Notes from my visit to a builder of metal-clad switchboards. They need a withdrawable three-pole vacuum circuit breaker on its own truck for indoor feeder panels: 1,500 a year, mid-priced.

**Ratings.** 12 kV, 630 A, 25 kA (63 kA peak), 50 Hz; 42 kV for a minute, 75 kV impulse. Rooms reach 40 °C. Keep at least 120 mm of air between bare phases.

**The panel is fixed.**
- Flat contact blades 15 mm thick, phases 185 apart, in rows 196 and 536 above the rails. Rail centres are 510 apart.
- Racking from test to service is 200 mm, with the panel's crank (22 mm hexagon) and at most 10 N m.
- The truck must lift the shutter rollers by 40 mm or more, at no more than 45°.
- Catch plates in the floor, just inside the truck's sides, take 16 mm bolts shot out by 20.
- The earthing jaw takes a 30 x 10 bar. Control comes by a 40-pin plug, size 16 B, at 220 V AC or DC.

**Size.** At most 750 long, 600 wide and 880 high over everything, and 140 kg.

**Operation.** It must open, close and open again after the supply fails. Closing takes at most 80 ms, opening 60 ms. It must be ready again within 15 s, or after recharging by hand with no more than 150 N. Push buttons must close and trip it with no supply.

**Safety.** Mechanical interlocks: no racking while closed, no closing between positions, no unlocking outside the test position. A held trip must win over a close command. Nothing live may be within reach from the front.

**Service.** A fitter must be able to change one whole pole on site.

**The maker** is a switchgear works with sheet-metal, machining and resin-casting shops. Press tools for large panels don't pay at this volume, and its deburring drum takes only small parts.

---

**What the fault and the panel ask**

1. *Loads.* At 63 kA peak, neighbouring poles push with 2 × 10⁻⁷ × 63,000² / 0.185 = 4.3 kN per metre, about 1.5 kN between the arm rows. I set the contact force at 1.9 kN on touch and 2.7 kN closed; whether it holds against the peak must be tested. For six contacts sliding onto blades I allow 1,200 N of racking force.

**12 kV at a pitch of 185**

2. *Housed poles.* Bare interrupters lose: their 97 mm end caps would leave 185 − 97 = 88 mm of air. Casting the bottle into resin would insulate it, but a void would scrap a finished interrupter. I choose two identical epoxy half shells, 150 wide, closed on a silicone gasket. The bare arms are 40 wide and leave 145.

3. *Current path.* Each 40 x 15 copper arm carries two sprung fingers, 18 x 6. They run at 630 / 216 = 2.9 A/mm², and 4.4 beside the bolt hole. A pack of copper foils, 40 x 6, follows the moving contact. At an estimated 45 µΩ a pole, three poles lose 54 W. Air enters below, rises through vents and leaves in front of the cap.

**A mechanism that fits and needs no supply**

4. *In front of the poles.* The panel's blades fix the poles' height, with the lower arms 209 above the truck's underside. Less 64 of shell below the arm and a 63 truck, that leaves 82 mm under the poles, below live terminals and out of a fitter's reach. In front, the mechanism stands on three 5 mm partitions behind the cover.

5. *Springs.* A magnetic actuator has fewer parts, but closing it without supply needs a charged capacitor, and no hand lever recharges that. A closing spring does both jobs. It goes from 800 to 2,200 N over a 50 mm stroke: 1,500 N × 0.05 m = 75 J. The contact springs take about 23 J and the opening spring 17 J, so 1.9 times what these springs take is stored, before friction. A damper takes what is left.

**Holding 8 kN with a small latch**

6. *Cranks near dead centre.* The main shaft turns 30°. Cranks, links and rockers lift three insulating rods. The links' lever about the shaft falls from about 29 mm open to 10 mm closed. Each pole's pair of links carries 2,700 × 110 / 90 = 3.3 kN, so the shaft holds 3 × 3.3 kN × 10 mm + 840 N × 49 mm ≈ 140 N m. On the latch arm that is about 1.8 kN. The trip pawl's end is an arc about its pivot, so this load can't turn it.

7. *Gap and wipe.* The contacts part by 9 mm, and the linkage goes on by 4.2 for wipe, play and give. Slots at the pole's feet let it slide 1 mm up or down to set this.

8. *Charging that can't load the close pawl.* Motor and hand lever turn one sleeve through one-way bearings. Its single tooth takes a dog on the cam shaft along. Just past dead centre a fixed finger lifts the dog out, and both drives run free. The motor gives 17 N m × 60/17 × 0.95 = 57 N m, against about 42 needed.

**A truck that won't move at the wrong moment**

9. *Screw racking.* A lever would need its own catch to hold the truck between positions. A Tr20x4 screw has a lead angle of 4°, below the friction angle of greased bronze on steel, so it holds by itself. It takes 50 turns.

10. *One rod, two interlocks.* Its nose drops into notches in a guide rod at test and service. Between them it stands 5 mm higher and blocks the close pawl. When the breaker is closed, the cam roller sits just above the rod's collar and keeps the nose in its notch, so the truck can't be racked.

11. *Bolts.* Slides on the two locking bolts grip a square on the lead screw until both bolts are home. Outside the test position, sprung pins hold the slides.

12. *Frame.* A folded 3 mm pan carries two legs and a galvanised case. A 35 x 15 steel beam ties the poles' upper feet together against the side force. Moulded ramps lift the shutters, and an insulating deck covers the truck under the poles.

**How the pieces are made**

- Large sheet parts: laser-cut and bent, with no press tools. Case, roof, cover, shield and pan don't fit the drum, so their blanks are brushed.
- Shells, caps, sleeves and rods: epoxy by pressure gelation. One shell mould serves 9,000 halves a year.
- Fingers: stamped, since 18,000 a year carry a small die; then silvered.
- Terminals and rocker brackets: aluminium cast in permanent moulds, machined where they bear.
- Shaft levers: mostly investment-cast steel. Cam, pawls and dog: case-hardened.
- Ramps: pressed SMC. Fascia, buttons and flags: injection-moulded.
- Interrupters: alumina, Kovar caps and copper-chromium contacts, brazed in vacuum.
- Bought: gearmotor with brake, coils, dampers, bearings, track rollers, switches, counter, control socket and terminals.

**Order of assembly**

1. Braze and test the interrupters.
2. Join each to its terminal, foils and rod; close the shells; fit arms and sleeves; pot the lower screw heads with the pole upside down.
3. Build the truck with racking gear, rockers, floor and case, then ramps and deck.
4. Build and wire the mechanism on the bench, where its terminals can be reached.
5. Lower it in, and pin and screw it to the case. Fit poles and beam, pin the links, set the wipe.
6. Connect the truck's wiring and earths; fit apron, roof and shield; click the control wires into their socket.
7. Test the wiring, set both dampers by the travel curve, fit the cover.

**Check against the brief**

- Ratings, withstand and heating at 40 °C: to be tested.
- Air between bare phases, 120: met, 145.
- Blades, rails, catch plates, crank, earthing jaw and plug: met as drawn. Arms 209 − 13 = 196 and 549 − 13 = 536 above the rails, 185 apart; wheels 510 apart; 16 mm bolts shot out by 20; 22 mm hexagon; 30 x 10 bar; 40 pins, size 16 B.
- Supply, 220 V AC or DC: series motor and coils with rectifiers, to be tested on both.
- Racking 200 mm: met, 50 turns × 4 mm. Effort: 3 to 5 N m estimated with collar friction, to be tested.
- Shutter lift, 40: met, 44 at 45°.
- Size, 750 x 600 x 880: met in the test position, in which it is rolled in and out; 682 from fingertips to buttons, 546 over the shelves, 798 high. Racked in, the crossbar stays 200 behind in the panel, and the length over it is 873. That exceeds 750: the buyer must say whether the limit holds there; if so, the racking gear must sit at least 124 further back under the truck.
- Mass, 140 kg: 125 estimated, to be weighed.
- Open-close-open without supply: the stored energy suffices on paper; to be tested.
- Closing and opening times: to be tested.
- Recharge in 15 s: met on paper; a whole sleeve turn takes 60 / (28 × 17/60) = 7.6 s, and the worst case, with the tooth just past the dog, 7.6 × 548/360 = 11.6 s.
- Hand charging, 150 N: about 42 / 0.4 = 105 N at 400 mm from the cam shaft, to be tested.
- Buttons and interlocks: provided mechanically. Trip over close: a held trip keeps the pawl out, to be proved in test.
- Nothing live within reach from the front: cover, shield and apron close the breaker's own front; how well they fill the panel's opening is to be checked there.
- Pole change: not fully shown. The upper bolts are reached from above with the roof off, the lower ones by a socket under the partitions. The rod's pin, between truck and deck, must come out too; the way to it has to be worked out and tried.
- Price: not costed.

Weak spots that remain:

- The trip button needs an estimated 67 N, a firm push; if the buyer finds it too stiff, the button must sit lower on the pawl.
- The foot slots give only 1 mm each way, so each rod's length is set on a gauge first.
- The crossbar's earth wire flexes at every racking; its life must be tested.
- The control socket's bracket must be unscrewed from the shield before shield or roof comes off.
- The trip circuit has no fuse of its own and relies on the panel's breaker, whose rating must be asked of the buyer.

design.py (build123d, millimetres) builds the pieces and their assembly, and ends with product, the parts list, where each made piece names the folder of its shop programs. Part 1 of 7:

FILE: design.py
"""Withdrawable vacuum circuit breaker, 12 kV, 630 A, 25 kA: open, discharged, in test position.

x runs from the contact arms to the front cover, with the pole axes at 0; y across the poles; z up.
Angles in the side view count from +x toward +z; the shafts work the other way, about +y.
"""

from functools import cache
from math import acos, asin, atan2, cos, degrees, dist, hypot, pi, radians, sin, sqrt, tan

from build123d import *


FRONT, REAR, RIGHT, LEFT, UP, DOWN = (1, 0, 0), (-1, 0, 0), (0, 1, 0), (0, -1, 0), (0, 0, 1), (0, 0, -1)
SIDES = (-1, 1)
ORIGIN = (0, 0, 0)


def polar(radius, angle, about=(0, 0)):
    return about[0] + radius * cos(radians(angle)), about[1] + radius * sin(radians(angle))


def heading(start, end):
    return degrees(atan2(end[1] - start[1], end[0] - start[0]))


def swung(point, angle, about=(0, 0)):
    """A point of a lever, given from its pivot, after the lever has turned."""
    return polar(hypot(*point), heading((0, 0), point) + angle, about)


def xz(point, y):
    """A point of the side view at a given y."""
    return point[0], y, point[1]


# ---------------------------------------------------------------- standard parts
CLEAR = {3: 3.4, 4: 4.5, 5: 5.5, 6: 6.6, 8: 9, 10: 11, 12: 13.5}  # ISO 273, medium
SOCKET_HEAD = {4: (7, 3), 5: (8.5, 4), 6: (10, 5), 8: (13, 6), 12: (18, 10)}  # ISO 4762: head, key
BUTTON_HEAD = {4: (7.6, 2.2, 2.5), 5: (9.5, 2.75, 3), 6: (10.5, 3.3, 4), 8: (14, 4.4, 5)}  # ISO 7380: head, height, key
PAN_HEAD = {3: (5.6, 2.4), 4: (8, 3.1)}  # head, height
SUNK_HEAD = {4: (9, 2.5)}  # ISO 10642: head, key
HEXAGON = {4: (7, 2.8, 3.2), 5: (8, 3.5, 4.7), 6: (10, 4, 5.2), 8: (13, 5.3, 6.8), 10: (16, 6.4, 8.4), 12: (18, 7.5, 10.8), 16: (24, 10, 14.8), 25: (30, 0, 8)}  # flats, head, nut
E_CLIP = {5: (11, 0.7), 6: (12, 0.7), 8: (16, 1), 10: (20, 1.2), 12: (23, 1.3)}  # DIN 6799 by groove: outside, thickness
CIRCLIP, CIRCLIP_GROOVE = (1.2, 3, 4.4, 2), (23.9, 1.3)  # DIN 471 for a shaft of 25: thickness, back, lugs, eyes; diameter, width
CLINCH = {4: (5.4, 7.9, 2), 6: (8.7, 11, 4)}  # shank, body, height
WASHER_M4, WASHER_M6, WASHER_M10, WASHER_M12, WASHER_M20 = (4.3, 9, 0.8), (6.4, 12, 1.6), (10.5, 20, 2), (13, 24, 2.5), (21, 37, 3)  # ISO 7089
WIDE_WASHER_M6 = (6.4, 18, 1.6)  # ISO 7093
CONE_WASHER = {6: (6.4, 14, 1.5), 8: (8.4, 18, 2), 10: (10.5, 23, 2.5), 12: (13, 29, 3)}  # DIN 6796, pressed flat
INSERT = {6: (10, 16), 10: (16, 26)}  # outside, length
BUSH_WALL = 1  # wrapped bushes to ISO 3547
DRAFT, FINE_DRAFT, CAST_DRAFT = 1, 0.6, 2
CAST_STOCK, FINE_STOCK, GRIND_STOCK, BRAZE_GAP = 2, 0.6, 0.1, 0.05

# ---------------------------------------------------------------- truck
SHEET, BEND = 3, 3
TRUCK_REAR, TRUCK_FRONT, TRUCK_HALF, TRUCK_TOP = -95, 313, 246, 63
TRUCK_EYE, TRUCK_EYE_D = (293, 26), 13
WHEEL_X, WHEEL_Z, WHEEL_D, WHEEL_WIDE, WHEEL_GAP = (-62, 241), 35, 44, 14, 2
HUB_D, HUB_STEP, HUB_PLAY, AXLE_D = 35, 1.5, 0.25, 12
LEG_X, LEG_Y = (150, 244), 237
LEG_BOLT_X, FOOT_BOLT_Y = (170, 224), 217
RAMP_WEB, RAMP_RIB, RIB = 4, 16, 6
RAMP_ROOT, RAMP_CORNER = RAMP_WEB / 2, 2.5  # radii at the ribs' roots and inside corners
RAMP_REAR, RAMP_FRONT, RAMP_TOP, RAMP_FOOT = -109, 314, 113, -3
RAMP_HOOK_X = -84
RAMP_TOOTH_X, RAMP_TOOTH_PITCH, RAMP_TOOTH, RAMP_TEETH = 114, 11, (8, 10), 3
RAMP_SCREWS = [(157, 87.5), (228.5, 87.5)]
SHELF_SCREWS, SHELF_BOSS_D = [(-47, 103), (-13, 103)], 28
SHELF_HALF, SHELF_TOP, SHELF_OUT, SHELF_LEG, SHELF_FOOT = 42.5, 15, 16, 3, (26, -10)
SHELF_SCREW = (SHELF_SCREWS[1][0] - SHELF_SCREWS[0][0]) / 2
DECK_X, DECK_TOP, DECK_T = (-111, 105), 138, 4
DECK_SCREW_X, DECK_SCREW_Y, LEDGE_T = (-60, 60), 230, 10
APRON_X, APRON_T = (248, 316.5), 1.5
APRON_SCREWS = [(270, s * 215) for s in SIDES]
EARTH_X, EARTH_Y, EARTH_T, EARTH_HIGH, EARTH_SCREW_X, EARTH_BOND = (-70, 180), -110, 10, 30, (-40, 135, 160), (172, -9)
BEAM_HALF, BEAM_T, BEAM_SCREWS = 198, 12, [(x, s * 185) for s in SIDES for x in (248, 268)]

# ---------------------------------------------------------------- racking gear
RACK_TRAVEL, RACK_Z, RACK_D, RACK_LEAD, THREAD_TIP, THREAD_GAP = 200, 32, 20, 4, 1.45, 0.25  # Tr20x4
CROSSBAR_X, CROSSBAR_HALF, CROSSBAR_HIGH = (283, 313), 200, 40
LOCK_X = sum(CROSSBAR_X) / 2
LOCK_D, LOCK_FLOOR, LOCK_HEEL, LOCK_LONG, LOCK_TRAVEL, KNOB_Y, SLIDE_SCREW_Y = 16, 72, 112, 108, 20, 126, 166
LOCK_STEMS, LOCK_STEM_D, LOCK_STEM_LONG = (KNOB_Y, SLIDE_SCREW_Y), 10, 16  # shoulder to ISO 7379
SLIDE_T, SLIDE_PLAY, SLIDE_HALF, SLIDE_PRONG, HEAD_SQUARE = 6, 0.3, 16, 11, 35
LOCK_PIN_Y, LOCK_PIN_D, LOCK_PIN_HEAD, LOCK_PIN_TRAVEL, LOCK_PIN_CLIP, LOCK_PIN_POCKET = 61, 6, 12, 8, 3, (10, 20)
GUIDE_X, GUIDE_HALF, GUIDE_HIGH, GUIDE_Y, GUIDE_D = (238, 278), 65, 50, 46, 16
GUIDE_BOLTS = [(x, s * 27) for x in (248, 268) for s in SIDES]
NUT_D, NUT_FLANGE, NUT_SEAT, NUT_THREAD, NUT_CHAMFER, NUT_SCREW_Y = 32, 9, 3.5, 28, 2.5, 21
YOKE_X, YOKE_T, YOKE_LUG_Y, YOKE_POST_Y = GUIDE_X[0] - NUT_FLANGE - RACK_TRAVEL, 12, 30, -16
JOURNAL_D, RUN_OUT, HEAD_X, HEAD_PIN, HEAD_FLATS, HEAD_LONG, HEAD_BORE = 16, 6, CROSSBAR_X[1] + BUSH_WALL + 0.2, 10, 22, 28, 19
ROD_SEAT, ROD_TAP, ROD_SCREW_SEAT, KNOB_SLOT, KNOB_SEAT = 10, 22, (15, 9), 10.4, (6, 12)
FEELER_X, FEELER_D, FEELER_LIFT, FEELER_TOP, FEELER_CLIP, FEELER_PLAY = 265, 10, 5, 245.5, 112, 1.5
NOTCHES, NOTCH_FLOOR, NOTCH_FLANK = (FEELER_X - YOKE_X, FEELER_X - YOKE_X - RACK_TRAVEL), 7, 60
FEELER_NOSE, FEELER_COLLAR_SIZE, FEELER_COLLAR_PLAY = 4, (26, 28, 10), 0.5
FEELER_TIP = RACK_Z + GUIDE_D / 2 - FEELER_LIFT
SWITCH_AXIS, SWITCH_TIP, SWITCH_PUSH, SWITCH_HOLES = 23, 15, 3, (-6, -20)
TEST_SWITCH = (CROSSBAR_X[0] - SWITCH_TIP + SWITCH_PUSH, 160)  # the wires of both switches lie between them
SERVICE_SWITCH = (YOKE_X + RACK_TRAVEL + SWITCH_TIP - SWITCH_PUSH, 82)
SWITCH_SCREWS = [(x + s * along, y) for s, (x, y) in zip(SIDES, (SERVICE_SWITCH, TEST_SWITCH)) for along in SWITCH_HOLES]

# ---------------------------------------------------------------- case and covers
CASE_BACK, CASE_FRONT, CASE_HALF, CASE_BOTTOM, CASE_TOP, CASE_CHAMFER = 144, 252, 255, 152, 638, 36
CASE_INSIDE, FLOOR_TOP = CASE_BACK + SHEET, CASE_BOTTOM + SHEET
FLOOR_PLAY = 0.5  # a side, for the scatter of the case's bends
ROOF_SCREWS = [(176, 614), (242.5, 624)]
SILL_X, SILL_WIDE, SILL_HIGH = (156, 251), 20, 25
SILL_SCREWS = [(x, FLOOR_TOP + SILL_HIGH / 2) for x in (185, 242.5)]
SILL_BOLT_X, SILL_BOLT_Y = (167.5, 232), 246
CASE_EYES, CASE_EYE_D = [(165, 249.5), (165, 509.5)], 10
RAIL_SIZE, RAIL_T, RAIL_HALF, RAIL_SCREW_X = 30, 5, 222, 230
RAIL_SCREW_Y = (-210, -70, 70, 210)
COVER_FRONT, COVER_BOTTOM, COVER_TOP, COVER_T = 320, 147, 568, 1.5
COVER_HOLES = [((271, 548), 9), ((271, 169), 8)]
SHIELD_TOP, SHIELD_T, SHIELD_LIP = 798, 2, 11
SHIELD_SCREWS = [(y, 616) for y in (-150, 0, 150)]
GRIP_Z, GRIP_OUT, GRIP_Y = (193, 422), 20, (156, 188, 215)
GRIP_SCREW_Z, COVER_SCREW_Z = (215, 400), 535
FASCIA_HALF, FASCIA_Z, FASCIA_HIGH, FASCIA_WALL = 148, (154, 440), 8, 2.5
FASCIA_SCREWS = [(s * 136, z) for s in SIDES for z in (205, 425)]
FASCIA_RIB, FASCIA_ROOT, FASCIA_RIB_Y, FASCIA_RIB_Z = 1.3, 0.7, (-88, 88), (222, 335, 385)
WINDOW, PANE, PANE_T, PANE_FRAME = (28, 14), (34, 20), 2, 1.5
SOCKET_AT, SOCKET_HOLES, SOCKET_Z = (285, 110), (32, 103), 566.3  # housing size 16 B
SOCKET_SCREWS = [(SOCKET_AT[0] + a * SOCKET_HOLES[0] / 2, SOCKET_AT[1] + b * SOCKET_HOLES[1] / 2) for a in SIDES for b in SIDES]
BRACKET_WIDE, BRACKET_SCREWS = 144, [(SOCKET_AT[1] + s * 62, 586) for s in SIDES]

# ---------------------------------------------------------------- poles; a shell's heights count from the seam
POLE_PITCH = 185
POLE_Y = (-POLE_PITCH, 0, POLE_PITCH)
SEAM, SHELL_HIGH, SHELL_DRAFT = 379, 234, 0.75
SHELL_END, SHELL_FLAT, SHELL_HALF, SHELL_FRONT_HALF, SHELL_REAR_HALF, SHELL_NECK = 106, 80, 75, 49, 26, 88
SHELL_WALL = 6
EAR_END, EAR_HIGH, EAR_ROOT = 108, 32, 48
EAR_BOLT, EAR_SEAT, EAR_PILOT = (99, 66), 20, 2
SEAM_EDGE = 1
SEAM_LAND, SEAM_REBATE, GASKET_T = 2, 0.8, 2
FOOT_Y, FOOT_WIDE, FOOT_H = 34, 28, (159, 224)
FOOT_BOLT_H, FOOT_SLOT, BACKING_T = 210, 13, 8  # a pole slides 1 up or down to trim its wipe
POLE_BEAM_T, POLE_BEAM_HIGH, POLE_BEAM_HALF = 15, 35, 235
ARM_H, ARM_WIDE, ARM_T, ARM_TIP = 170, 40, 15, -287
ARM_ROOT, TERMINAL_BOLT_X = -52, -66  # live metal stays 120 of air from the linkage under the pole
ARM_BOLTS, TERMINAL_BOLTS = ([(TERMINAL_BOLT_X, s * y) for s in SIDES] for y in (10, 37))
BOSS_D, BOSS_X = 86, -105.5
SLEEVE_H, SLEEVE_D, SLEEVE_LONG = 174, 90, 122
SLEEVE_WALL, SLEEVE_WEB, SLEEVE_SCREW = 4, 6, 26
SEAL_BORE, SEAL_CORD, SEAL_GROOVE = 70, 2.5, (3.4, 2)  # face seal to ISO 3601-2
FINGER_BOLT_X, FINGER_PIN_X, FINGER_WIDE, FINGER_T, FINGER_LIFT = -280, -251, 18, 6, 10.5
FINGER_NOSE, FINGER_POINT, POINT_D, POINT_H, FINGER_HOLE, FINGER_HEEL = -51, 8.5, 7.5, 1.6, 6, 9
DISC_D, DISC_STACK, FINGER_PIN_D, FINGER_SPACER_D = 15, 4.5, 5, 8
CAP_TOP, CAP_KNEE, CAP_END, CAP_HALF, CAP_RIDGE = 310, 256, 84, 62, 36
CAP_WALL, CAP_SCREW_X = 4, 55
BULKHEAD = (ARM_H + ARM_T / 2, ARM_H + ARM_T / 2 + 12)
BULKHEAD_BORE, VENTS, VENT_D = 50, [(55, -36), (55, 36)], 30
BULKHEAD_RIB_X, BULKHEAD_RIB_H, POTTING_DEEP = 35, 19, 16
TERMINAL_REAR, TERMINAL_HALF, TERMINAL_T = -82, 48, 20
TERMINAL_H, ARM_BED = ARM_H - ARM_T / 2 - TERMINAL_T, ARM_WIDE + 4
UPPER_FRONT, LOWER_FRONT, RISER_HALF, STEM_PAD_D, FOIL_PAD = 30, ARM_ROOT, 30, 46, 24

# ---------------------------------------------------------------- interrupter and rod
CONTACT_GAP = 9  # the linkage goes on by 4.2: 3 of wipe, and 1.2 for the play of its pins and its give under load
STEM_D, STEM_TOP, STEM_FOOT, STEM_HEAD, SPIGOT_D, SPIGOT_H = 24, SEAM + TERMINAL_H, 312, 5, 16, 3
END_CAP_HIGH, END_CAP_T, END_CAP_BORE, END_CAP_D = 10, 1.2, 32, 97
CERAMIC_D, CERAMIC_BORE, CERAMIC_LONG = 102, 90, 130
CERAMIC_TOP = STEM_TOP - STEM_HEAD - END_CAP_HIGH
CERAMIC_FOOT = CERAMIC_TOP - CERAMIC_LONG
BOTTLE_FOOT = CERAMIC_FOOT - END_CAP_HIGH
CONTACT_D, CONTACT_T, CONTACT_Z = 52, 8, (CERAMIC_TOP + CERAMIC_FOOT + CONTACT_GAP) / 2
CONTACT_SLOT = (3, [polar(14.5, 0), polar(20, 35), polar(CONTACT_D / 2 + 3, 65)])
SCREEN_D, SCREEN_Z, SCREEN_T, SCREEN_LONG, SCREEN_CURL, SCREEN_LIP = 80, CONTACT_Z - CONTACT_GAP / 2, 0.8, 48, 1.6, 4.5
SCREEN_MOUTH = SCREEN_D - 4 * (SCREEN_CURL + SCREEN_T)
BELLOWS_D, BELLOWS_BORE, BELLOWS_LONG, BELLOWS_Z = 44, 34, 53, BOTTLE_FOOT + END_CAP_T
COLLAR_Z, COLLAR_D, COLLAR_T = BELLOWS_Z + BELLOWS_LONG, 31, 3
BUSH_FLANGE, BUSH_D, BUSH_PEG, BUSH_PEG_D, RING_T, KEY_WIDE, KEY_DEEP, KEY_LONG = 4, 48, 20.5, 4, 10, 5, 2, 82
BOTTLE_FLOAT = 1.5  # the interrupter hangs from the upper terminal; this gap takes up the scatter of shells and brazed joints
RING_TOP = BOTTLE_FOOT - BOTTLE_FLOAT - BUSH_FLANGE  # when the contacts touch, the foil pack is 6 under the ring: room for that scatter and for 3 of wear
CLAMP_Z, CLAMP_HIGH, CLAMP_REAR, CLAMP_BOLT_X, CLAMP_JAW = 324, 20, -30, 22, 12
FOILS, FOIL_T, FOIL_WIDE, FOIL_REAR, FOIL_BOLT_Z, FOIL_BOW_Z, FOIL_END = 30, 6, 40, -70, 300, 268, 12
ROD_PIN_Z, ROD_D, ROD_CORE, ROD_HEAD_D, ROD_SKIRT, SHED_PITCH, SHEDS = 82, 46, 28, 56, 10, 12, 5
DECK_HOLE = ROD_D + 10
CLEVIS_FOOT, CLEVIS_ROOF, CLEVIS_TOP, CLEVIS_STUD, CLEVIS_TIP, CLEVIS_WAISTS = -12, 16, 22, 14, 54, [(11, z, 4) for z in (31, 42)]
CUP_Z, CUP_D, CUP_BORE, CUP_FLOOR, CUP_WAIST, PISTON_T = 216, 46, 38.4, 6, (35, 12), 8
GLAND_D, GLAND_T, GLAND_FLANGE, GLAND_BORE, GLAND_PINS, RELIEF = 40, 11, 3, 16, 28, 3
CONTACT_SPRING, CONTACT_WINDING = (36, 7, 56), (63.5, 4)  # outside, wire, fitted; free, coils: 1880 N at touch, 2700 N closed
PISTON_Z = CUP_Z + CUP_FLOOR + CONTACT_SPRING[2]
GLAND_Z = PISTON_Z + PISTON_T
CUP_HIGH = GLAND_Z + GLAND_T - CUP_Z
PISTON_NECK, PISTON_LONG, STEM_TAP = 25, 54, 28

# ---------------------------------------------------------------- mechanism
PLATE_T, PLATE_Z, PLATE_Y, PLATE_FLANGE, MIDDLE_Y = 5, (182, 561), 152, 35, -26  # a socket passes under the partitions to the lower pole bolts
PLATE_OUT, MIDDLE_LEFT = PLATE_Y + PLATE_T, MIDDLE_Y - PLATE_T
FLANGE_SCREW, MIDDLE_SCREW_Y = 21, -POLE_PITCH / 2  # a driver reaches the middle row between two poles
PLATE_SCREW_Y, PLATE_SCREW_Z, MIDDLE_SCREW_Z = PLATE_Y + FLANGE_SCREW, (230, 265, 330, 360, 385, 410), (240, 300, 530)
BACK_SCREWS = [(s * PLATE_SCREW_Y, z) for s in SIDES for z in PLATE_SCREW_Z] + [(MIDDLE_SCREW_Y, z) for z in MIDDLE_SCREW_Z]
BACK_PINS, BACK_PIN_D = [(-PLATE_SCREW_Y, 300), (PLATE_SCREW_Y, 300), (MIDDLE_SCREW_Y, 270)], 10  # they take the links' 10 kN in shear
BEARING_D, HOUSING_D, HOUSING_FLANGE, HOUSING_SEAT, HOUSING_EAR, MAIN_BEARING_WIDE, CAM_BEARING_WIDE = 47, 54, 5, 2, 37, 12, 14
BEARING_SEAT, BORE_TOLERANCE = BEARING_D - 0.02, 0.01  # N6; a bearing's bore is under size, to ISO 492
SEAT_Y, MIDDLE_SEAT = PLATE_OUT + HOUSING_SEAT, MIDDLE_Y + HOUSING_SEAT
MAIN, MAIN_D, MAIN_HALF, SWING, SLIP_FIT = (200, 215), 25, 192, 30, 0.03
MAIN_SEAT, MAIN_COLLAR = (-SEAT_Y, MAIN_BEARING_WIDE - SEAT_Y), (30, 6)
LEVER_T, LEVER_HUB_D, LEVER_HUB, CROSS_PIN_D = 10, 42, 17, 8
PIN_OFFSET, PIN_PITCH = LEVER_T / 2 + 8, 16
KEYED_HUB_D, LEVER_KEY, LEVER_KEY_LONG, KEY_SEAT, HUB_KEYWAY = 44, (8, 7), 45, MAIN_D / 2 - 4, MAIN_D / 2 + 3.3  # DIN 6885-1; a pair bears with 82 MPa at 170 N m
KEY_OFFSET, SET_SCREW_LONG, DOG_POINT, DIMPLE = (LEVER_KEY_LONG - LEVER_T) / 2, 12, (5.5, 4), 2.5  # M8 to ISO 4028
CRANK, CRANK_ANGLE, LINK, LINK_T, LINK_PLAY, PIN_D = 35.5, -48, 100, 4, 0.3, 12
PIN_WAY, SET_WAY = (xz(polar(1, CRANK_ANGLE + angle), 0) for angle in (90, 0))
CRANK_PIN = polar(CRANK, CRANK_ANGLE, MAIN)
LINK_PIN = (MAIN[0], CRANK_PIN[1] - sqrt(LINK**2 - (CRANK_PIN[0] - MAIN[0]) ** 2))
LINK_HALF = LEVER_T / 2 + LINK_PLAY + LINK_T
PIVOT, FORK_HALF, FORK_ROOF, ROCKER_BOLT_Z, BRACKET_X = (110, 88), 18, 111, (170, 200), (96, 126)
BRACKET_PANEL, BRACKET_PANEL_DEEP = [(104, 101, 3), (137, 101, 3), (137, 172, 3)], 3
BRACKET_PINS, BRACKET_PIN_LONG, BRACKET_PIN_DEEP = [(s * 8.5, sum(ROCKER_BOLT_Z) / 2) for s in SIDES], 24, 13.5  # they take the pivot's 6 kN and the closing blow in shear
DRIVE_ARM, DRIVE_ANGLE, DRIVE_Y, ROLLER_D, ROLLER_WIDE = 70, 50, -73, 30, 14
ROLLER_OPEN, ROLLER_SHUT = polar(DRIVE_ARM, DRIVE_ANGLE, MAIN), polar(DRIVE_ARM, DRIVE_ANGLE - SWING, MAIN)
FEELER_COLLAR = round(ROLLER_SHUT[1] - ROLLER_D / 2 - FEELER_COLLAR_PLAY - FEELER_COLLAR_SIZE[2] / 2, 1)
LATCH_ARM, LATCH_ROLLER_D, LATCH_ROLLER_WIDE, TRIP_ROLLER_D, TRIP_ROLLER_WIDE, TRIP_STUD = 80, 19, 11, 22, 12, 10
LATCH_OPEN, LATCH_SHUT = polar(LATCH_ARM, SWING / 2, MAIN), polar(LATCH_ARM, -SWING / 2, MAIN)
OPENING_ARM, OPENING_Y, OPENING_SPRING_Y, TIE_BAR, TIE_BAR_D = 50, 122, 94.5, (268, 425), 20
OPENING_PIN, OPENING_BOSS, SPRING_PIN_HEAD = polar(OPENING_ARM, SWING / 2, MAIN), (26, 12), 21
OPENING_SPRING, OPENING_WINDING, OPENING_SEAT = (39, 5.6), (184, 20.5), 2.4  # outside, wire; free, coils: 500 N open, 840 N closed; SiCr wire, hooks at 960 MPa
YOKE_BORE, YOKE_D, YOKE_WIDE = 12, 32, 15  # NATR12
DAMPER_D, DAMPER_LONG, DAMPER_STROKE, DAMPER_ROD_D, DAMPER_ROD_LONG = 25, 110, 25, 8, 55  # met at 0.8 m/s, it takes 26 J over the whole swing; set so that the contacts part at 1.1 m/s
DAMPER, DAMPER_Y = (MAIN[0] + OPENING_ARM - 1, OPENING_PIN[1] + YOKE_D / 2), OPENING_Y + (LEVER_T + YOKE_WIDE) / 2
DAMPER_BLOCK, DAMPER_BLOCK_X, DAMPER_BLOCK_BAR = (DAMPER[0], 270), (-35, 35), (35, 30)
DAMPER_SCREWS, DAMPER_PINS = ([(-24, rise), (24, -rise)] for rise in (7, -7))
AUX, AUX_ARM, AUX_ANGLE, AUX_SCREW, AUX_LONG = (200, 330), 35, 180 + SWING / 2, 20, 64
AUX_PINS = [polar(AUX_ARM, AUX_ANGLE, shaft) for shaft in (MAIN, AUX)]
FLAG_Y, FLAG_R, FLAG_WIDE, FLAG_WALL, FLAG_WEB, FLAG_SPOKE = 57, 113, 30, 3, 2.5, 40
COUNTER, COUNTER_SCREW_X, COUNTER_TIP = (248, 110), (275, 300), 194.5
CAM, CAM_D, CAM_ENDS, CAM_Y, CAM_T, CAM_HUB_D, CAM_PIN_Y = (221, 303), 30, (-179, 54), -54, 12, 42, -74
CAM_JOURNAL_D, CAM_SEAT, SUPPORT_WASHER = 20, (MIDDLE_SEAT - CAM_BEARING_WIDE, MIDDLE_SEAT), (20.1, 28, 2)
CAM_BODY, RUN_FIT = (-97, CAM_SEAT[0] - SUPPORT_WASHER[2]), 0.06
SLEEVE_SEAT = (CAM_BEARING_WIDE - SEAT_Y, CAM_BODY[0])
OVER_CENTRE, CHARGED, RISE, DWELL_END, CAM_NOSE = 182, 192, (194, 326), 328, 340
# the cam's turn, the main shaft's swing, their ratio
CAM_LAW = [(RISE[0], 0, 0), (210, 7, 0.62), (234, 17, 0.17), (292, 27, 0.14), (RISE[1], SWING, 0), (DWELL_END, SWING, 0), (CAM_NOSE, 29.2, -0.06)]
THROW, THROW_Y, CLOSING_SPRING_Y, ANCHOR, ANCHOR_D, SPRING_PIN_D = 25, -173, -215.5, (216, 575), 25, 16
ANCHOR_T, ANCHOR_PITCH, ANCHOR_DROP = 8, 20, 35
ANCHOR_BOLTS = [(ANCHOR[0] + k * ANCHOR_PITCH, ANCHOR[1] - ANCHOR_DROP) for k in (-1, 0, 1)]
THROW_PIN, CHEEK_T, THROW_BOSS_D, THROW_SEAT = (CAM[0], CAM[1] + THROW), 12, 28, 30
THROW_HUB_D, THROW_HUB_LONG = 36, 18
THROW_PIN_Y = CAM_ENDS[0] + THROW_HUB_LONG / 2
CLOSING_SPRING, CLOSING_WINDING = (60, 9), (258.5, 18)  # 800 N discharged, 2200 N charged, 75 J; SiCr wire, hooks at 940 MPa
CLOSING_SEAT = 3.8  # the floor of a vee that touches the hook on both flanks, and keeps the coils 6.5 from crank and case
CHECK_THROW, CHECK_ANGLE, CHECK_CRANK_T, CHECK_SEAT = 25, 151, 15, 4  # the closing damper is pushed in from 240 degrees of the cam on
CHECK_D, CHECK_LONG, CHECK_ROD_LONG, CHECK_EYE = 28, 150, 195, (20, 11.6)  # it takes the 20 to 25 J that closing leaves, so that the cam comes to rest on the spring's dead centre
CHECK_PIN, CHECK_CRANK_Y, CHECK_Y = polar(CHECK_THROW, CHECK_ANGLE, CAM), CAM_ENDS[1] - CHECK_CRANK_T / 2, CAM_ENDS[1] + (LOCK_STEM_LONG - CHECK_SEAT) / 2
SHEAVE_D, SHEAVE_NECK, SHEAVE_BORE, SHEAVE_HALF, SHEAVE_PLAY = 32, 24, 18, 10, 0.2
THROW_FACE = CHEEK_T / 2 - THROW_SEAT
SHEAVE_OUT = THROW_Y + THROW_FACE - CLOSING_SPRING_Y
MODULE, WHEEL_TEETH, PINION_TEETH, BACKLASH = 2, 60, 17, 0.1
CLUTCH_D, CLUTCH_BORE, CLUTCH_WIDE, SHIM_D, SHIM_T = 62, 30, 16, 42, 1
CLUTCH_SEAT, GEAR_Y = CLUTCH_D - 0.02, SLEEVE_SEAT[0] + WASHER_M20[2]  # N6
SHAFT_KEY, KEY_PROUD, CLUTCH_KEY_LONG = (8, 5), 1.9, 16  # flat key to DIN 6885-3
RING_KEY, RING_KEYWAY = (6, 4), CLUTCH_D / 2 + KEY_PROUD + 0.1  # flat key to DIN 6885-3 in the outer ring of a CSK30PP
MOTOR = (CAM[0], CAM[1] + MODULE * (WHEEL_TEETH + PINION_TEETH) / 2)
MOTOR_FEET, MOTOR_STAND, MOTOR_OFFSET, MOTOR_D, PINION_PIN = [(-27, -8), (27, -8), (0, 70)], 36, 48, 60, 20
GEARBOX_T, MOTOR_LONG, BRAKE_D, BRAKE_LONG, MOTOR_LIFT = 40, 95, 52, 24, 42
MOTOR_END = MOTOR_STAND + GEARBOX_T + MOTOR_LONG + BRAKE_LONG
MOTOR_PLUG, MOTOR_PLUG_MOUTH = (15, MOTOR_END - BRAKE_LONG / 2, MOTOR_OFFSET + 35), (10, 9)  # Mini-Fit 2x2; across, deep
MOTOR_SCREWS = [swung(foot, 0, MOTOR) for foot in MOTOR_FEET]
HAND_Y, HAND_ARM, HAND_HALF, HAND_SWING, HAND_LUG, POST_D, POST_LONG = GEAR_Y + 1.5 * CLUTCH_WIDE + SHIM_T, 95, 10, 25, (62, 16), 14, 49
POSTS = [swung((78, HAND_HALF + POST_D / 2), 0, CAM), swung((78, -HAND_HALF - POST_D / 2), -HAND_SWING, CAM), (CAM[0] + HAND_LUG[0], 385)]
HAND_EYE, HAND_SOCKET = swung(HAND_LUG, 0, CAM), (12, 45)
CLUTCH_Y, CLUTCH_STACK = (GEAR_Y + CLUTCH_WIDE / 2, HAND_Y), 2 * CLUTCH_WIDE + SHIM_T  # motor, hand lever
RATCHET_D, RATCHET_ROOT, TOOTH_ANGLE = 44, 17.5, -151
DOG_T, DOG_PLAY, DOG_EYE_D, DOG_SWING, DOG_ARM_T, DOG_PIN_SEAT = 8, 0.2, 19, 20, 14.5, 10
DOG_PIVOT, DOG_TAIL, DOG_HOOK, DOG_ANCHOR = polar(32.5, 54), polar(22, 102), (28.5, -5), (27, -56)  # with the ratchet's tooth at 0 degrees; the tail from the pivot
DOG, DOG_Y, DOG_ARM_Y, DOG_SPRING_Y = swung(DOG_PIVOT, TOOTH_ANGLE, CAM), CAM_BODY[0] - DOG_PLAY - DOG_T / 2, CAM_BODY[0] + DOG_ARM_T / 2, CAM_BODY[0] + DOG_T / 2
KICK_R, KICK_Y, KICK_SCREWS = 48.5, POST_LONG - PLATE_Y, POSTS[::2]
CHARGE_FLAG_Y, CHARGE_FLAG_R, CHARGE_FLAG_SPOKE, SWITCH_CAM_R, LOBE_LAG = 25, 66, 32, 18, 8
CHARGE_SWITCH, SWITCH_SLOT = (CAM[0] - SWITCH_CAM_R - SWITCH_TIP, CAM[1]), (7, 5)  # set to cut the motor at 188 degrees
PAWL, PAWL_T, PAWL_HALF, PAWL_BORE, PAWL_SWING, PAWL_TAIL = (LATCH_SHUT[0], 304), 8, 4, 10, 20, (50, 115)
PAWL_SEAT, TRIP_TAIL, TRIP_ARM, LATCH_SPARE = PAWL_BORE + 2 * BUSH_WALL, (50, 90), 75, 1
PAWL_PLAY, PAWL_THREAD, PAWL_NECK, PAWL_COLLAR_D = 0.5, 16, 13, 30
COIL_HALF, COIL_TIP, COIL_STROKE, COIL_PLUG = 15, 51, 7.5, 23
CLOSE_COIL, TRIP_COIL = (PAWL[0] + 22, PAWL[1] + PAWL_HALF + COIL_TIP), (PAWL[0] - PAWL_HALF - COIL_TIP, PAWL[1] + TRIP_ARM)
COIL_HOLES = [(-10, 31), (10, 31)]
COIL_SCREWS = [swung(hole, turn, coil) for coil, turn in ((CLOSE_COIL, 0), (TRIP_COIL, 90)) for hole in COIL_HOLES]
CLOSE_Y, TRIP_Y = MIDDLE_LEFT - COIL_HALF, MIDDLE_Y + COIL_HALF
PAWL_STOP, PAWL_POST = (PAWL[0] + PAWL_HALF + 4, 286), (205, 356)
TRIP_ASIDE = degrees(asin((PAWL_HALF + TRIP_ROLLER_D / 2) / dist(PAWL, LATCH_OPEN)))
CLOSE_EYE, TRIP_EYE = polar(*PAWL_TAIL, PAWL), polar(TRIP_TAIL[0], TRIP_TAIL[1] - TRIP_ASIDE, PAWL)
STOP_ORBIT, STOP_HOLE = 32, 8.1
STOP_ANGLE = heading(CAM, PAWL) + degrees(acos(STOP_ORBIT / dist(CAM, PAWL)))
STOP_ROLLER = polar(STOP_ORBIT, STOP_ANGLE + CHARGED)
CLOSE_STRUT, TRIP_STRUT = dist(PAWL, polar(STOP_ORBIT, STOP_ANGLE, CAM)) - LATCH_ROLLER_D / 2, dist(PAWL, LATCH_SHUT) - TRIP_ROLLER_D / 2 - LATCH_SPARE
HOOK_PIN_D, HOOK_PIN_LONG, HOOK_NECK, HOOK_GROOVE, HOOK_OUT = 5, 12, 2.8, 1.6, 6  # grooved pin with neck, DIN 1469
PIN_NECK, ANCHOR_NECK, POST_NECK, PAWL_POST_NECK = 13, 20, 8, 4
HAND_SPRING_Y, PAWL_POST_SEAT = HAND_Y + HOOK_OUT, (TRIP_Y - CLOSE_Y) / 2 - HOOK_OUT
BUTTON_Z, BUTTON_D, BUTTON_STEM, BUTTON_TRAVEL, BUTTON_SPRING = 254, 26, 8, 16, (15, 1, 26)
BUTTON_SKIRT, BUTTON_SEAT, BUTTON_WELL, BUTTON_PEG = FASCIA_WALL + BUTTON_TRAVEL, FASCIA_WALL + BUTTON_SPRING[2], 28, (6, 9)
BUTTON_WAIST, WELL_ROOT, SKIRT_CHAMFER = (5, BUTTON_SEAT - BUTTON_PEG[1] / 2, 2), FASCIA_WALL / 2, 1.1
TOE_PIN, TOE_PIN_D, TOE_PIN_LONG, TOE_FACE = (PAWL[0] + 21, PAWL[1] - 35), 5, 18, (30, 41.5)
RELEASE_X, RELEASE_Y, RELEASE_Z, RELEASE_EAR, RELEASE_GAP, RELEASE_DROP = (241, 311), MIDDLE_LEFT - 0.1, (243, 266), 11, 2, 11.5
SPOOLS, SPOOL_D, SPOOL_GRIP, SPOOL_FLANGE, SPOOL_HOOK, SPOOL_STUD = [(x, 252) for x in (250, 284)], 8, PLATE_T + 0.5, (20, 1.5), 10, 9
SPOOL_RELIEF, RELEASE_POST, RELEASE_TILT = (3.9, 1.5), (309, 284), 13
WINDOWS = [(CHARGE_FLAG_Y, CAM[1]), (FLAG_Y, round(polar(FLAG_R, SWING / 2, MAIN)[1])), (COUNTER[1], FLOOR_TOP + 17)]
HAND_SLOT = ((HAND_Y, 278), 8, 72)

# ---------------------------------------------------------------- controls
BOARD, BOARD_SIZE, BOARD_HOLES, BOARD_T, BOARD_STAND = (235, 403), (100, 80), (90, 70), 1.6, 12
BOARD_TERMINALS, BOARD_TERMINAL_ROW = (-27, 0, 27), 33
BOARD_SCREWS = [(BOARD[0] + a * BOARD_HOLES[0] / 2, BOARD[1] + b * BOARD_HOLES[1] / 2) for a in SIDES for b in SIDES]
STRIP, STRIP_RAIL, STRIP_WAYS, STRIP_PITCH = (233, 478), 136, 24, 5.2
STRIP_SCREWS = [(STRIP[0] + s * 50, STRIP[1]) for s in SIDES]
STRIP_WIDE, STRIP_HIGH, STRIP_ENTRY, STRIP_BRIDGES = 44, 42, 22, [(5, 6), (10, 12), (19, 20)]
END_CLAMP_T, END_CLAMP_HIGH = 5, 35
STRIP_WAY_X = {n: (n - (STRIP_WAYS + 1) / 2) * STRIP_PITCH for n in range(1, STRIP_WAYS + 1)}
SOCKET_DEEP, SOCKET_PITCH, SOCKET_EARTH = 14, (6, 6.5), (0, -35.5)
SOCKET_PINS = {f"{column}{n}": (SOCKET_PITCH[0] * (k - 1.5), SOCKET_PITCH[1] * (n - 5.5)) for k, column in enumerate("ABCD") for n in range(1, 11)}
TAB_WIDE, TAB_T, TAB_LONG = 4.8, 0.8, 6.5  # IEC 61210
COIL_PLUG_HALF, COIL_TABS = 12, {"A1": (-4, 20), "A2": (4, 20)}
WAFERS, WAFER_FIRST, WAFER_PITCH, WAFER_T, WAFER_HALF, AUX_TAB_PITCH = 6, 8, 9, 7.5, 23, 9
AUX_TABS = {pin: ((j - 1.5) * AUX_TAB_PITCH, WAFER_FIRST + k * WAFER_PITCH + WAFER_T / 2)
            for k in range(WAFERS) for j, pin in enumerate((f"{2 * k + 1}3", f"{2 * k + 1}4", f"{2 * k + 2}1", f"{2 * k + 2}2"))}  # numbers to EN 50005
SWITCH_LONG, SWITCH_HIGH, SWITCH_BLOCK, SWITCH_WAY_PITCH = 26, 34, (7, 14), 5
SWITCH_WAYS = {pin: SWITCH_HIGH / 2 + (k - 2.5) * SWITCH_WAY_PITCH for k, pin in enumerate(("12", "11", "14", "24", "21", "22"))}

# ---------------------------------------------------------------- ways and holds of the wiring
GROMMET_D, BUSHING_D, LOOM_D = 16, 20, 32
LOOM_CABLE, MIDDLE_CABLE = (205, 527), (297, 418)
TRUNK_X, FLOOR_CABLE_Y = 297, 168
TRUCK_CABLE, FLOOR_CABLE, EARTH_CABLE = (185, 121), (TRUNK_X, FLOOR_CABLE_Y), (268, FLOOR_CABLE_Y)
WIRE_D, EARTH_WIRE_D, TRUCK_PLUG_Z, BREAKOUT, LOOP_SPARE = 2.6, 4.8, 258, 5, 15
MOUNT_HOLE, MOUNT_SIZE, MOUNT_HIGH, STAND_OFF_HIGH, TIE_SLOT = 5, (14, 10), 6, 25, (5.2, 2)
RIGHT_MOUNTS = [*[(TRUNK_X, z) for z in (440, 375, 310, 205)], (EARTH_CABLE[0], 192)]
MIDDLE_MOUNT, SOCKET_MOUNT = (166, 365), (248, LOOM_CABLE[1])
EARTH_MOUNTS, FLOOR_MOUNT = [(228, y) for y in (-75, -25, 25, 145)], (240, 134)  # the way to the lower pole bolts stays free
SWITCH_MOUNT, BOND_MOUNTS = (217, TRUCK_CABLE[1]), [(x, -72) for x in (155, 85)]  # the last stands halfway along the yoke post's travel
LOOM_POSTS = [(172, 405), (300, 410)]  # behind the closing damper; in front of the opening spring's hook
LOOM_POST_FLATS, LOOM_POST_LONG, YOKE_POST_LONG = 10, 120, 40
LOOM_POST_TIES, YOKE_POST_TIE = (95, 40), YOKE_X - YOKE_T - YOKE_POST_LONG + 8
SOCKET_STUD, EARTH_STUD, LUG_T, LUG_MOUTH = (292, 545), (EARTH_CABLE[0], 242), 1, (20, 0, 3.2)


# ================================================================ features
def on_x(x):
    """Sketch in y and z; extrudes toward +x."""
    return Plane.YZ.offset(x)


def on_y(y):
    """Sketch in x and z; extrudes toward -y."""
    return Plane.XZ.offset(-y)


def on_z(z):
    return Plane.XY.offset(z)


def at(point, way=UP, across=None):
    """A place with the piece's z along way and its x along across."""
    return Location(Plane(point, across or (RIGHT if way[0] else FRONT), way))


def outline(corners):
    """A face through corners (u, v) or (u, v, radius)."""
    if sum(a[0] * b[1] - a[1] * b[0] for a, b in zip(corners, corners[1:] + corners[:1])) < 0:
        corners = corners[::-1]
    points, runs, edges = [Vector(*c[:2]) for c in corners], [], []
    for k, (corner, here) in enumerate(zip(corners, points)):
        if len(corner) == 2:
            runs.append([here])
            continue
        back, on = (points[k - 1] - here).normalized(), (points[(k + 1) % len(points)] - here).normalized()
        half, r = acos(back.dot(on)) / 2, corner[2]
        runs.append([here + back * (r / tan(half)), here + (back + on).normalized() * (r / sin(half) - r), here + on * (r / tan(half))])
    for run, following in zip(runs, runs[1:] + runs[:1]):
        if len(run) == 3:
            edges.append(Edge.make_three_point_arc(*run))
        if (following[0] - run[-1]).length > 1e-6:
            edges.append(Edge.make_line(run[-1], following[0]))
    return Face(Wire(edges))


def folded(path, thickness, radius):
    """The section of a bent sheet: path is one face, the metal lies to its right, radius is inside."""
    ways = [(Vector(*b) - Vector(*a)).normalized() for a, b in zip(path, path[1:])]
    near, far = [], []
    for point, before, after in zip(path, ways[:1] + ways, ways + ways[-1:]):
        shift = Vector(before.Y + after.Y, -before.X - after.X) * (thickness / (1 + before.dot(after)))
        turn = before.cross(after).Z
        radii = ((), ()) if abs(turn) < 1e-9 else ((radius,), (radius + thickness,))[:: 1 if turn > 0 else -1]
        near.append((*point, *radii[0]))
        far.append((point[0] + shift.X, point[1] + shift.Y, *radii[1]))
    return outline(near + far[::-1])


def arm(hub_radius, tip, tip_radius):
    """A lever's outline: two circles and their tangents."""
    way, spread = heading((0, 0), tip), degrees(acos((hub_radius - tip_radius) / hypot(*tip)))
    nose = [polar(tip_radius, way + a, tip) for a in (-spread, 0, spread)]
    heel = [polar(hub_radius, way + a) for a in (spread, 180, -spread)]
    return Face(Wire([Edge.make_three_point_arc(*nose), Edge.make_line(nose[2], heel[0]), Edge.make_three_point_arc(*heel), Edge.make_line(heel[2], nose[0])]))


def gear(teeth):
    """Involute teeth of 20 degrees, one of them on the sketch's second axis."""
    pitch = MODULE * teeth / 2
    base, root, tip = pitch * cos(radians(20)), pitch - 1.25 * MODULE, pitch + MODULE
    involute = lambda r: tan(acos(base / r)) - acos(base / r)
    half = lambda r: degrees((pi * MODULE / 2 - BACKLASH) / (2 * pitch) + involute(pitch) - involute(max(r, base)))
    low, step, edges = max(base, root), 360 / teeth, []
    radii = [low + (tip - low) * f for f in (0, 0.15, 0.4, 0.7, 1)]
    for middle in (90 + k * step for k in range(teeth)):
        rising, falling = ([Vector(polar(r, middle + s * half(r))) for r in radii] for s in SIDES)
        feet = [polar(root, middle + a) for a in (-half(root), half(root), step / 2, step - half(root))]
        edges += [Edge.make_spline(rising), Edge.make_three_point_arc(rising[-1], polar(tip, middle), falling[-1]), Edge.make_spline(falling[::-1])]
        if root < base:
            edges += [Edge.make_line(feet[0], rising[0]), Edge.make_line(falling[0], feet[1])]
        edges.append(Edge.make_three_point_arc(*feet[1:]))
    return Face(Wire(edges))


def turned(profile, mode=Mode.ADD):
    """Revolves (radius, height) corners about z."""
    revolve(Plane.XZ * outline(profile), Axis.Z, mode=mode)


def groove(shaft_d, clip, start):
    """The corners of a DIN 6799 groove in a turned profile."""
    end = start + E_CLIP[clip][1] + 0.05
    return [(shaft_d / 2, start), (clip / 2, start), (clip / 2, end), (shaft_d / 2, end)]


def waist(shaft_d, neck_d, middle, wide):
    """The corners of a seat for a spring's hook in a turned profile."""
    slope = (shaft_d - neck_d) / 2
    return [(shaft_d / 2, middle - wide / 2 - slope), (neck_d / 2, middle - wide / 2), (neck_d / 2, middle + wide / 2), (shaft_d / 2, middle + wide / 2 + slope)]

def block(xs, ys, zs, mode=Mode.ADD):
    with Locations(tuple(sum(span) / 2 for span in (xs, ys, zs))):
        Box(*(abs(span[1] - span[0]) for span in (xs, ys, zs)), mode=mode)


def bosses(d, length, way, points, mode=Mode.ADD):
    with Locations(*[at(point, way) for point in points]):
        Cylinder(d / 2, length, align=(Align.CENTER, Align.CENTER, Align.MIN), mode=mode)


def cones(d, length, way, points, draft=DRAFT, mode=Mode.ADD):
    """Bosses or cores that narrow along way."""
    with Locations(*[at(point, way) for point in points]):
        Cone(d / 2, d / 2 - length * tan(radians(draft)), length, align=(Align.CENTER, Align.CENTER, Align.MIN), mode=mode)


def holes(d, depth, way, points):
    bosses(d, depth, way, points, Mode.SUBTRACT)


def through(d, way, points, reach=300):
    """Holes that run both ways from their points."""
    holes(d, 2 * reach, way, [Vector(point) - Vector(way) * reach for point in points])


def roots(part, plane):
    """The edges along which walls rise from a part's faces in a plane."""
    floors = {edge: face for face in part.faces().filter_by(plane) if plane.contains(face.center(), 0.01) for edge in face.edges()}
    return ShapeList(edge for wall in part.faces() for edge in wall.edges() if edge in floors and floors[edge].distance_to(edge @ 0.5 + wall.normal_at(edge @ 0.5)) < 0.1)


def hexagon(flats):
    return outline([polar(flats / sqrt(3), 60 * k) for k in range(6)])


def rectangle(us, vs):
    return outline([(us[0], vs[0]), (us[1], vs[0]), (us[1], vs[1]), (us[0], vs[1])])


def rounded(us, vs, radius):
    return outline([(us[0], vs[0], radius), (us[1], vs[0], radius), (us[1], vs[1], radius), (us[0], vs[1], radius)])


def about(middle, size):
    return middle - size / 2, middle + size / 2


def both(half):
    return -half, half


def mirrored(half):
    """Corners on the side v > 0, and their twins."""
    return half + [(c[0], -c[1], *c[2:]) for c in half[::-1]]


# ================================================================ truck
def make_truck_pan():
    with BuildPart() as pan:
        section = folded([(-TRUCK_HALF, 0), (-TRUCK_HALF, TRUCK_TOP), (TRUCK_HALF, TRUCK_TOP), (TRUCK_HALF, 0)], SHEET, BEND)
        extrude(on_x(TRUCK_REAR) * section, TRUCK_FRONT - TRUCK_REAR)
        fillet(pan.edges().filter_by(Axis.Y).group_by(Axis.Z)[0], 3)
        # the rear corners are cut back for the ramps' hooks
        corner = outline([(TRUCK_REAR, 31), (TRUCK_REAR + 5, 49), (RAMP_HOOK_X + 1, 49), (RAMP_HOOK_X + 1, TRUCK_TOP), (TRUCK_REAR, TRUCK_TOP)])
        for s in SIDES:
            extrude(on_y(s * TRUCK_HALF) * corner, SHEET + BEND, both=True, mode=Mode.SUBTRACT)
        through(10.2, RIGHT, [(x, 0, WHEEL_Z) for x in WHEEL_X])
        through(TRUCK_EYE_D, RIGHT, [xz(TRUCK_EYE, 0)])
        feet = [(x, s * FOOT_BOLT_Y) for s in SIDES for x in (*LEG_BOLT_X, *(x for x, _ in SHELF_SCREWS))]
        earth = [(x, EARTH_Y) for x in EARTH_SCREW_X]
        for d, points in ((CLEAR[8], feet + GUIDE_BOLTS + BEAM_SCREWS), (CLEAR[6], APRON_SCREWS + earth), (CLEAR[4], SWITCH_SCREWS), (FEELER_D + 2, [(FEELER_X, -GUIDE_Y)]), (GROMMET_D, [TRUCK_CABLE]),
                          (MOUNT_HOLE, [*EARTH_MOUNTS, SWITCH_MOUNT, *BOND_MOUNTS])):
            holes(d, SHEET, DOWN, [(*point, TRUCK_TOP) for point in points])
    return pan.part


def make_truck_beam():
    # flat bar over the guide block that spreads the racking force across the pan
    with BuildPart() as beam:
        block(GUIDE_X, both(BEAM_HALF), (0, BEAM_T))
        for d, points in ((CLEAR[8], GUIDE_BOLTS + SWITCH_SCREWS), (FEELER_D + 2, [(FEELER_X, -GUIDE_Y)]), (8, BEAM_SCREWS)):
            through(d, UP, [(*point, 0) for point in points])
    return beam.part


def make_wheel():
    # a lip behind the hub keeps it on when cold has shrunk the acetal
    bore = HUB_D / 2
    with BuildPart() as wheel:
        turned([(bore, HUB_STEP), (bore - HUB_STEP, HUB_STEP), (bore - HUB_STEP, 0), (WHEEL_D / 2, 0, 1), (WHEEL_D / 2, WHEEL_WIDE, 1), (bore + 0.5, WHEEL_WIDE), (bore, WHEEL_WIDE - 1)])
    return wheel.part


def make_wheel_hub():
    """Pressed into its wheel, the bore closes by 0.07; 0.13 of play is left on the plated axle at 40 C."""
    bore, seat, recess = (AXLE_D + HUB_PLAY) / 2, HUB_D / 2 + 0.04, 10.5
    with BuildPart() as hub:
        step = [(seat - HUB_STEP - 0.2, 0), (seat - HUB_STEP - 0.2, HUB_STEP), (seat - 0.5, HUB_STEP), (seat, HUB_STEP + 1)]
        turned([(bore, 0), *step, (seat, WHEEL_WIDE), (recess, WHEEL_WIDE), (recess, WHEEL_WIDE - 3), (bore, WHEEL_WIDE - 3)])
    return hub.part


def make_axle():
    r, clip = AXLE_D / 2, WHEEL_GAP + WHEEL_WIDE + 0.2
    with BuildPart() as axle:
        turned([(0, -14), (4.2, -14), (5, -13.2), (5, 0), (9, 0), (9, WHEEL_GAP - 0.1), (r, WHEEL_GAP - 0.1), *groove(AXLE_D, 10, clip), (r, clip + 4), (r - 1, clip + 5), (0, clip + 5)])
        extrude(on_z(clip + 5) * hexagon(5), -4, mode=Mode.SUBTRACT)
    return axle.part


def make_axle_clip():
    """Folded safety clip for a 12 mm pin."""
    with BuildPart() as clip:
        extrude(on_y(6.5) * folded([(8, 0), (-16, 0), (-16, 3.6), (-6.3, 3.6)], 0.8, 0.6), 13)
        through(10, UP, [ORIGIN])
        block((0, 8), both(4.5), (0, 1), Mode.SUBTRACT)
    return clip.part


def make_leg(side=-1):
    """Z channel between truck and case; y = 0 is the outer face of its web."""
    with BuildPart() as leg:
        section = folded([(LEG_Y - CASE_HALF, CASE_BOTTOM), (SHEET, CASE_BOTTOM), (SHEET, TRUCK_TOP + SHEET), (32, TRUCK_TOP + SHEET)], SHEET, BEND)
        extrude(on_x(LEG_X[0]) * section, LEG_X[1] - LEG_X[0])
        holes(CLEAR[6], SHEET, DOWN, [(x, LEG_Y - SILL_BOLT_Y, CASE_BOTTOM) for x in SILL_BOLT_X])
        holes(CLEAR[8], SHEET, UP, [(x, LEG_Y - FOOT_BOLT_Y, TRUCK_TOP) for x in LEG_BOLT_X])
        holes(CLINCH[6][0], SHEET, RIGHT, [xz(point, 0) for point in RAMP_SCREWS])
        if side > 0:
            mirror(about=Plane.XZ, mode=Mode.REPLACE)
    return leg.part


def make_left_leg():
    return make_leg(-1)


def make_right_leg():
    return make_leg(1)


def make_ramp_bracket():
    # angle behind the ramp that takes the shelf's screws
    half, height = SHELF_SCREW, SHELF_SCREWS[0][1] - TRUCK_TOP
    with BuildPart() as bracket:
        extrude(Plane.YZ * folded([(31, 0), (0, 0), (0, height + 10)], SHEET, BEND), half + 14, both=True)
        holes(CLINCH[6][0], SHEET, RIGHT, [(x, 0, height) for x in both(half)])
        holes(CLEAR[8], SHEET, UP, [(x, LEG_Y - FOOT_BOLT_Y, 0) for x in both(half)])
    return bracket.part


def make_ramp(side=-1, drilled=True):
    """The track that lifts the panel's shutter roller at 45 degrees; y = 0 is the web's inner face, and the mould's parting."""
    low, under, ledge = TRUCK_TOP + RIB, DECK_TOP - RIB, DECK_TOP - DECK_T
    knee, lip, out = RAMP_FOOT + RAMP_TOP - low, TRUCK_TOP - SHEET - 0.4, RAMP_WEB + RAMP_RIB
    hook = [(TRUCK_REAR - 4, TRUCK_TOP), (TRUCK_REAR - 4, lip), (RAMP_HOOK_X, lip, 2), (RAMP_HOOK_X, 51, 2), (RAMP_REAR, 51, 6)]
    teeth = [corner for x in (RAMP_TOOTH_X + k * RAMP_TOOTH_PITCH for k in range(RAMP_TEETH))
             for corner in ((x - RAMP_TOOTH[0] / 2, RAMP_TOP), (x, RAMP_TOP + RAMP_TOOTH[1], 2), (x + RAMP_TOOTH[0] / 2, RAMP_TOP))]
    web = [(RAMP_REAR, DECK_TOP), (DECK_X[1], DECK_TOP), (DECK_X[1], RAMP_TOP), *teeth, (RAMP_FRONT, RAMP_TOP, 4), (RAMP_FRONT, TRUCK_TOP, 3)]
    rail = [(-66, TRUCK_TOP), (RAMP_FRONT, TRUCK_TOP, 3), (RAMP_FRONT, RAMP_TOP, 4), (knee, RAMP_TOP, 6), (RAMP_FOOT, low, 3), (-60, low), (-66, low - 3)]
    pocket = [(*corner, RAMP_CORNER) for corner in ((RAMP_FOOT + 10, low), (RAMP_FRONT - RIB, low), (RAMP_FRONT - RIB, RAMP_TOP - RIB), (knee + 10 - RIB, RAMP_TOP - RIB))]
    upper = [(DECK_X[0], DECK_TOP), (DECK_X[0], under), (23, under, RAMP_CORNER), (-12, 97), (-52, 97), (-52, 94), (-46, 91), (-8, 91, 3), (33, under, 3), (DECK_X[1], under), (DECK_X[1], DECK_TOP)]
    bead = [(RAMP_REAR, TRUCK_TOP - 6), (RAMP_REAR + 4, TRUCK_TOP - 6), (RAMP_REAR + 4, DECK_TOP), (RAMP_REAR, DECK_TOP)]
    horn = [(DECK_X[1] - RIB, under), (DECK_X[1], under), (DECK_X[1], DECK_TOP + 10, 2), (DECK_X[1] - RIB, DECK_TOP + 10, 2)]
    with BuildPart() as ramp:
        for corners, height in ((web + hook, RAMP_WEB), (rail, out)):
            extrude(Plane.XZ * outline(corners), height, taper=DRAFT)
        extrude(on_y(-out) * -outline(pocket), RAMP_RIB, taper=DRAFT, mode=Mode.SUBTRACT)
        with BuildSketch(Plane.XZ) as guide:
            add(outline(upper))
            with Locations(*SHELF_SCREWS):
                Circle(SHELF_BOSS_D / 2)
            fillet(guide.vertices(Select.LAST), RAMP_CORNER)
        extrude(amount=out, taper=DRAFT)
        fillet(roots(ramp, on_y(-RAMP_WEB)), RAMP_ROOT)
        for corners, height in ((bead, RAMP_WEB + 2), (horn, 8)):
            extrude(Plane.XZ * outline(corners), height, taper=DRAFT)
        extrude(Plane.XZ * -rectangle((RAMP_REAR, DECK_X[1]), (ledge - LEDGE_T, ledge)), 14, taper=DRAFT)  # for the deck
        fillet(roots(ramp, Plane.XZ).sort_by(Axis.Z)[0], RAMP_ROOT)
        through(CLEAR[6], RIGHT, [xz(point, 0) for point in RAMP_SCREWS])
        cones(CLEAR[6], out, LEFT, [xz(point, 0) for point in SHELF_SCREWS], -DRAFT, Mode.SUBTRACT)
        if drilled:
            holes(CLEAR[4], LEDGE_T, DOWN, [(x, LEG_Y - DECK_SCREW_Y, ledge) for x in DECK_SCREW_X])
        if side > 0:
            mirror(about=Plane.XZ, mode=Mode.REPLACE)
    return ramp.part


def make_left_ramp():
    return make_ramp(-1)


def make_right_ramp():
    return make_ramp(1)
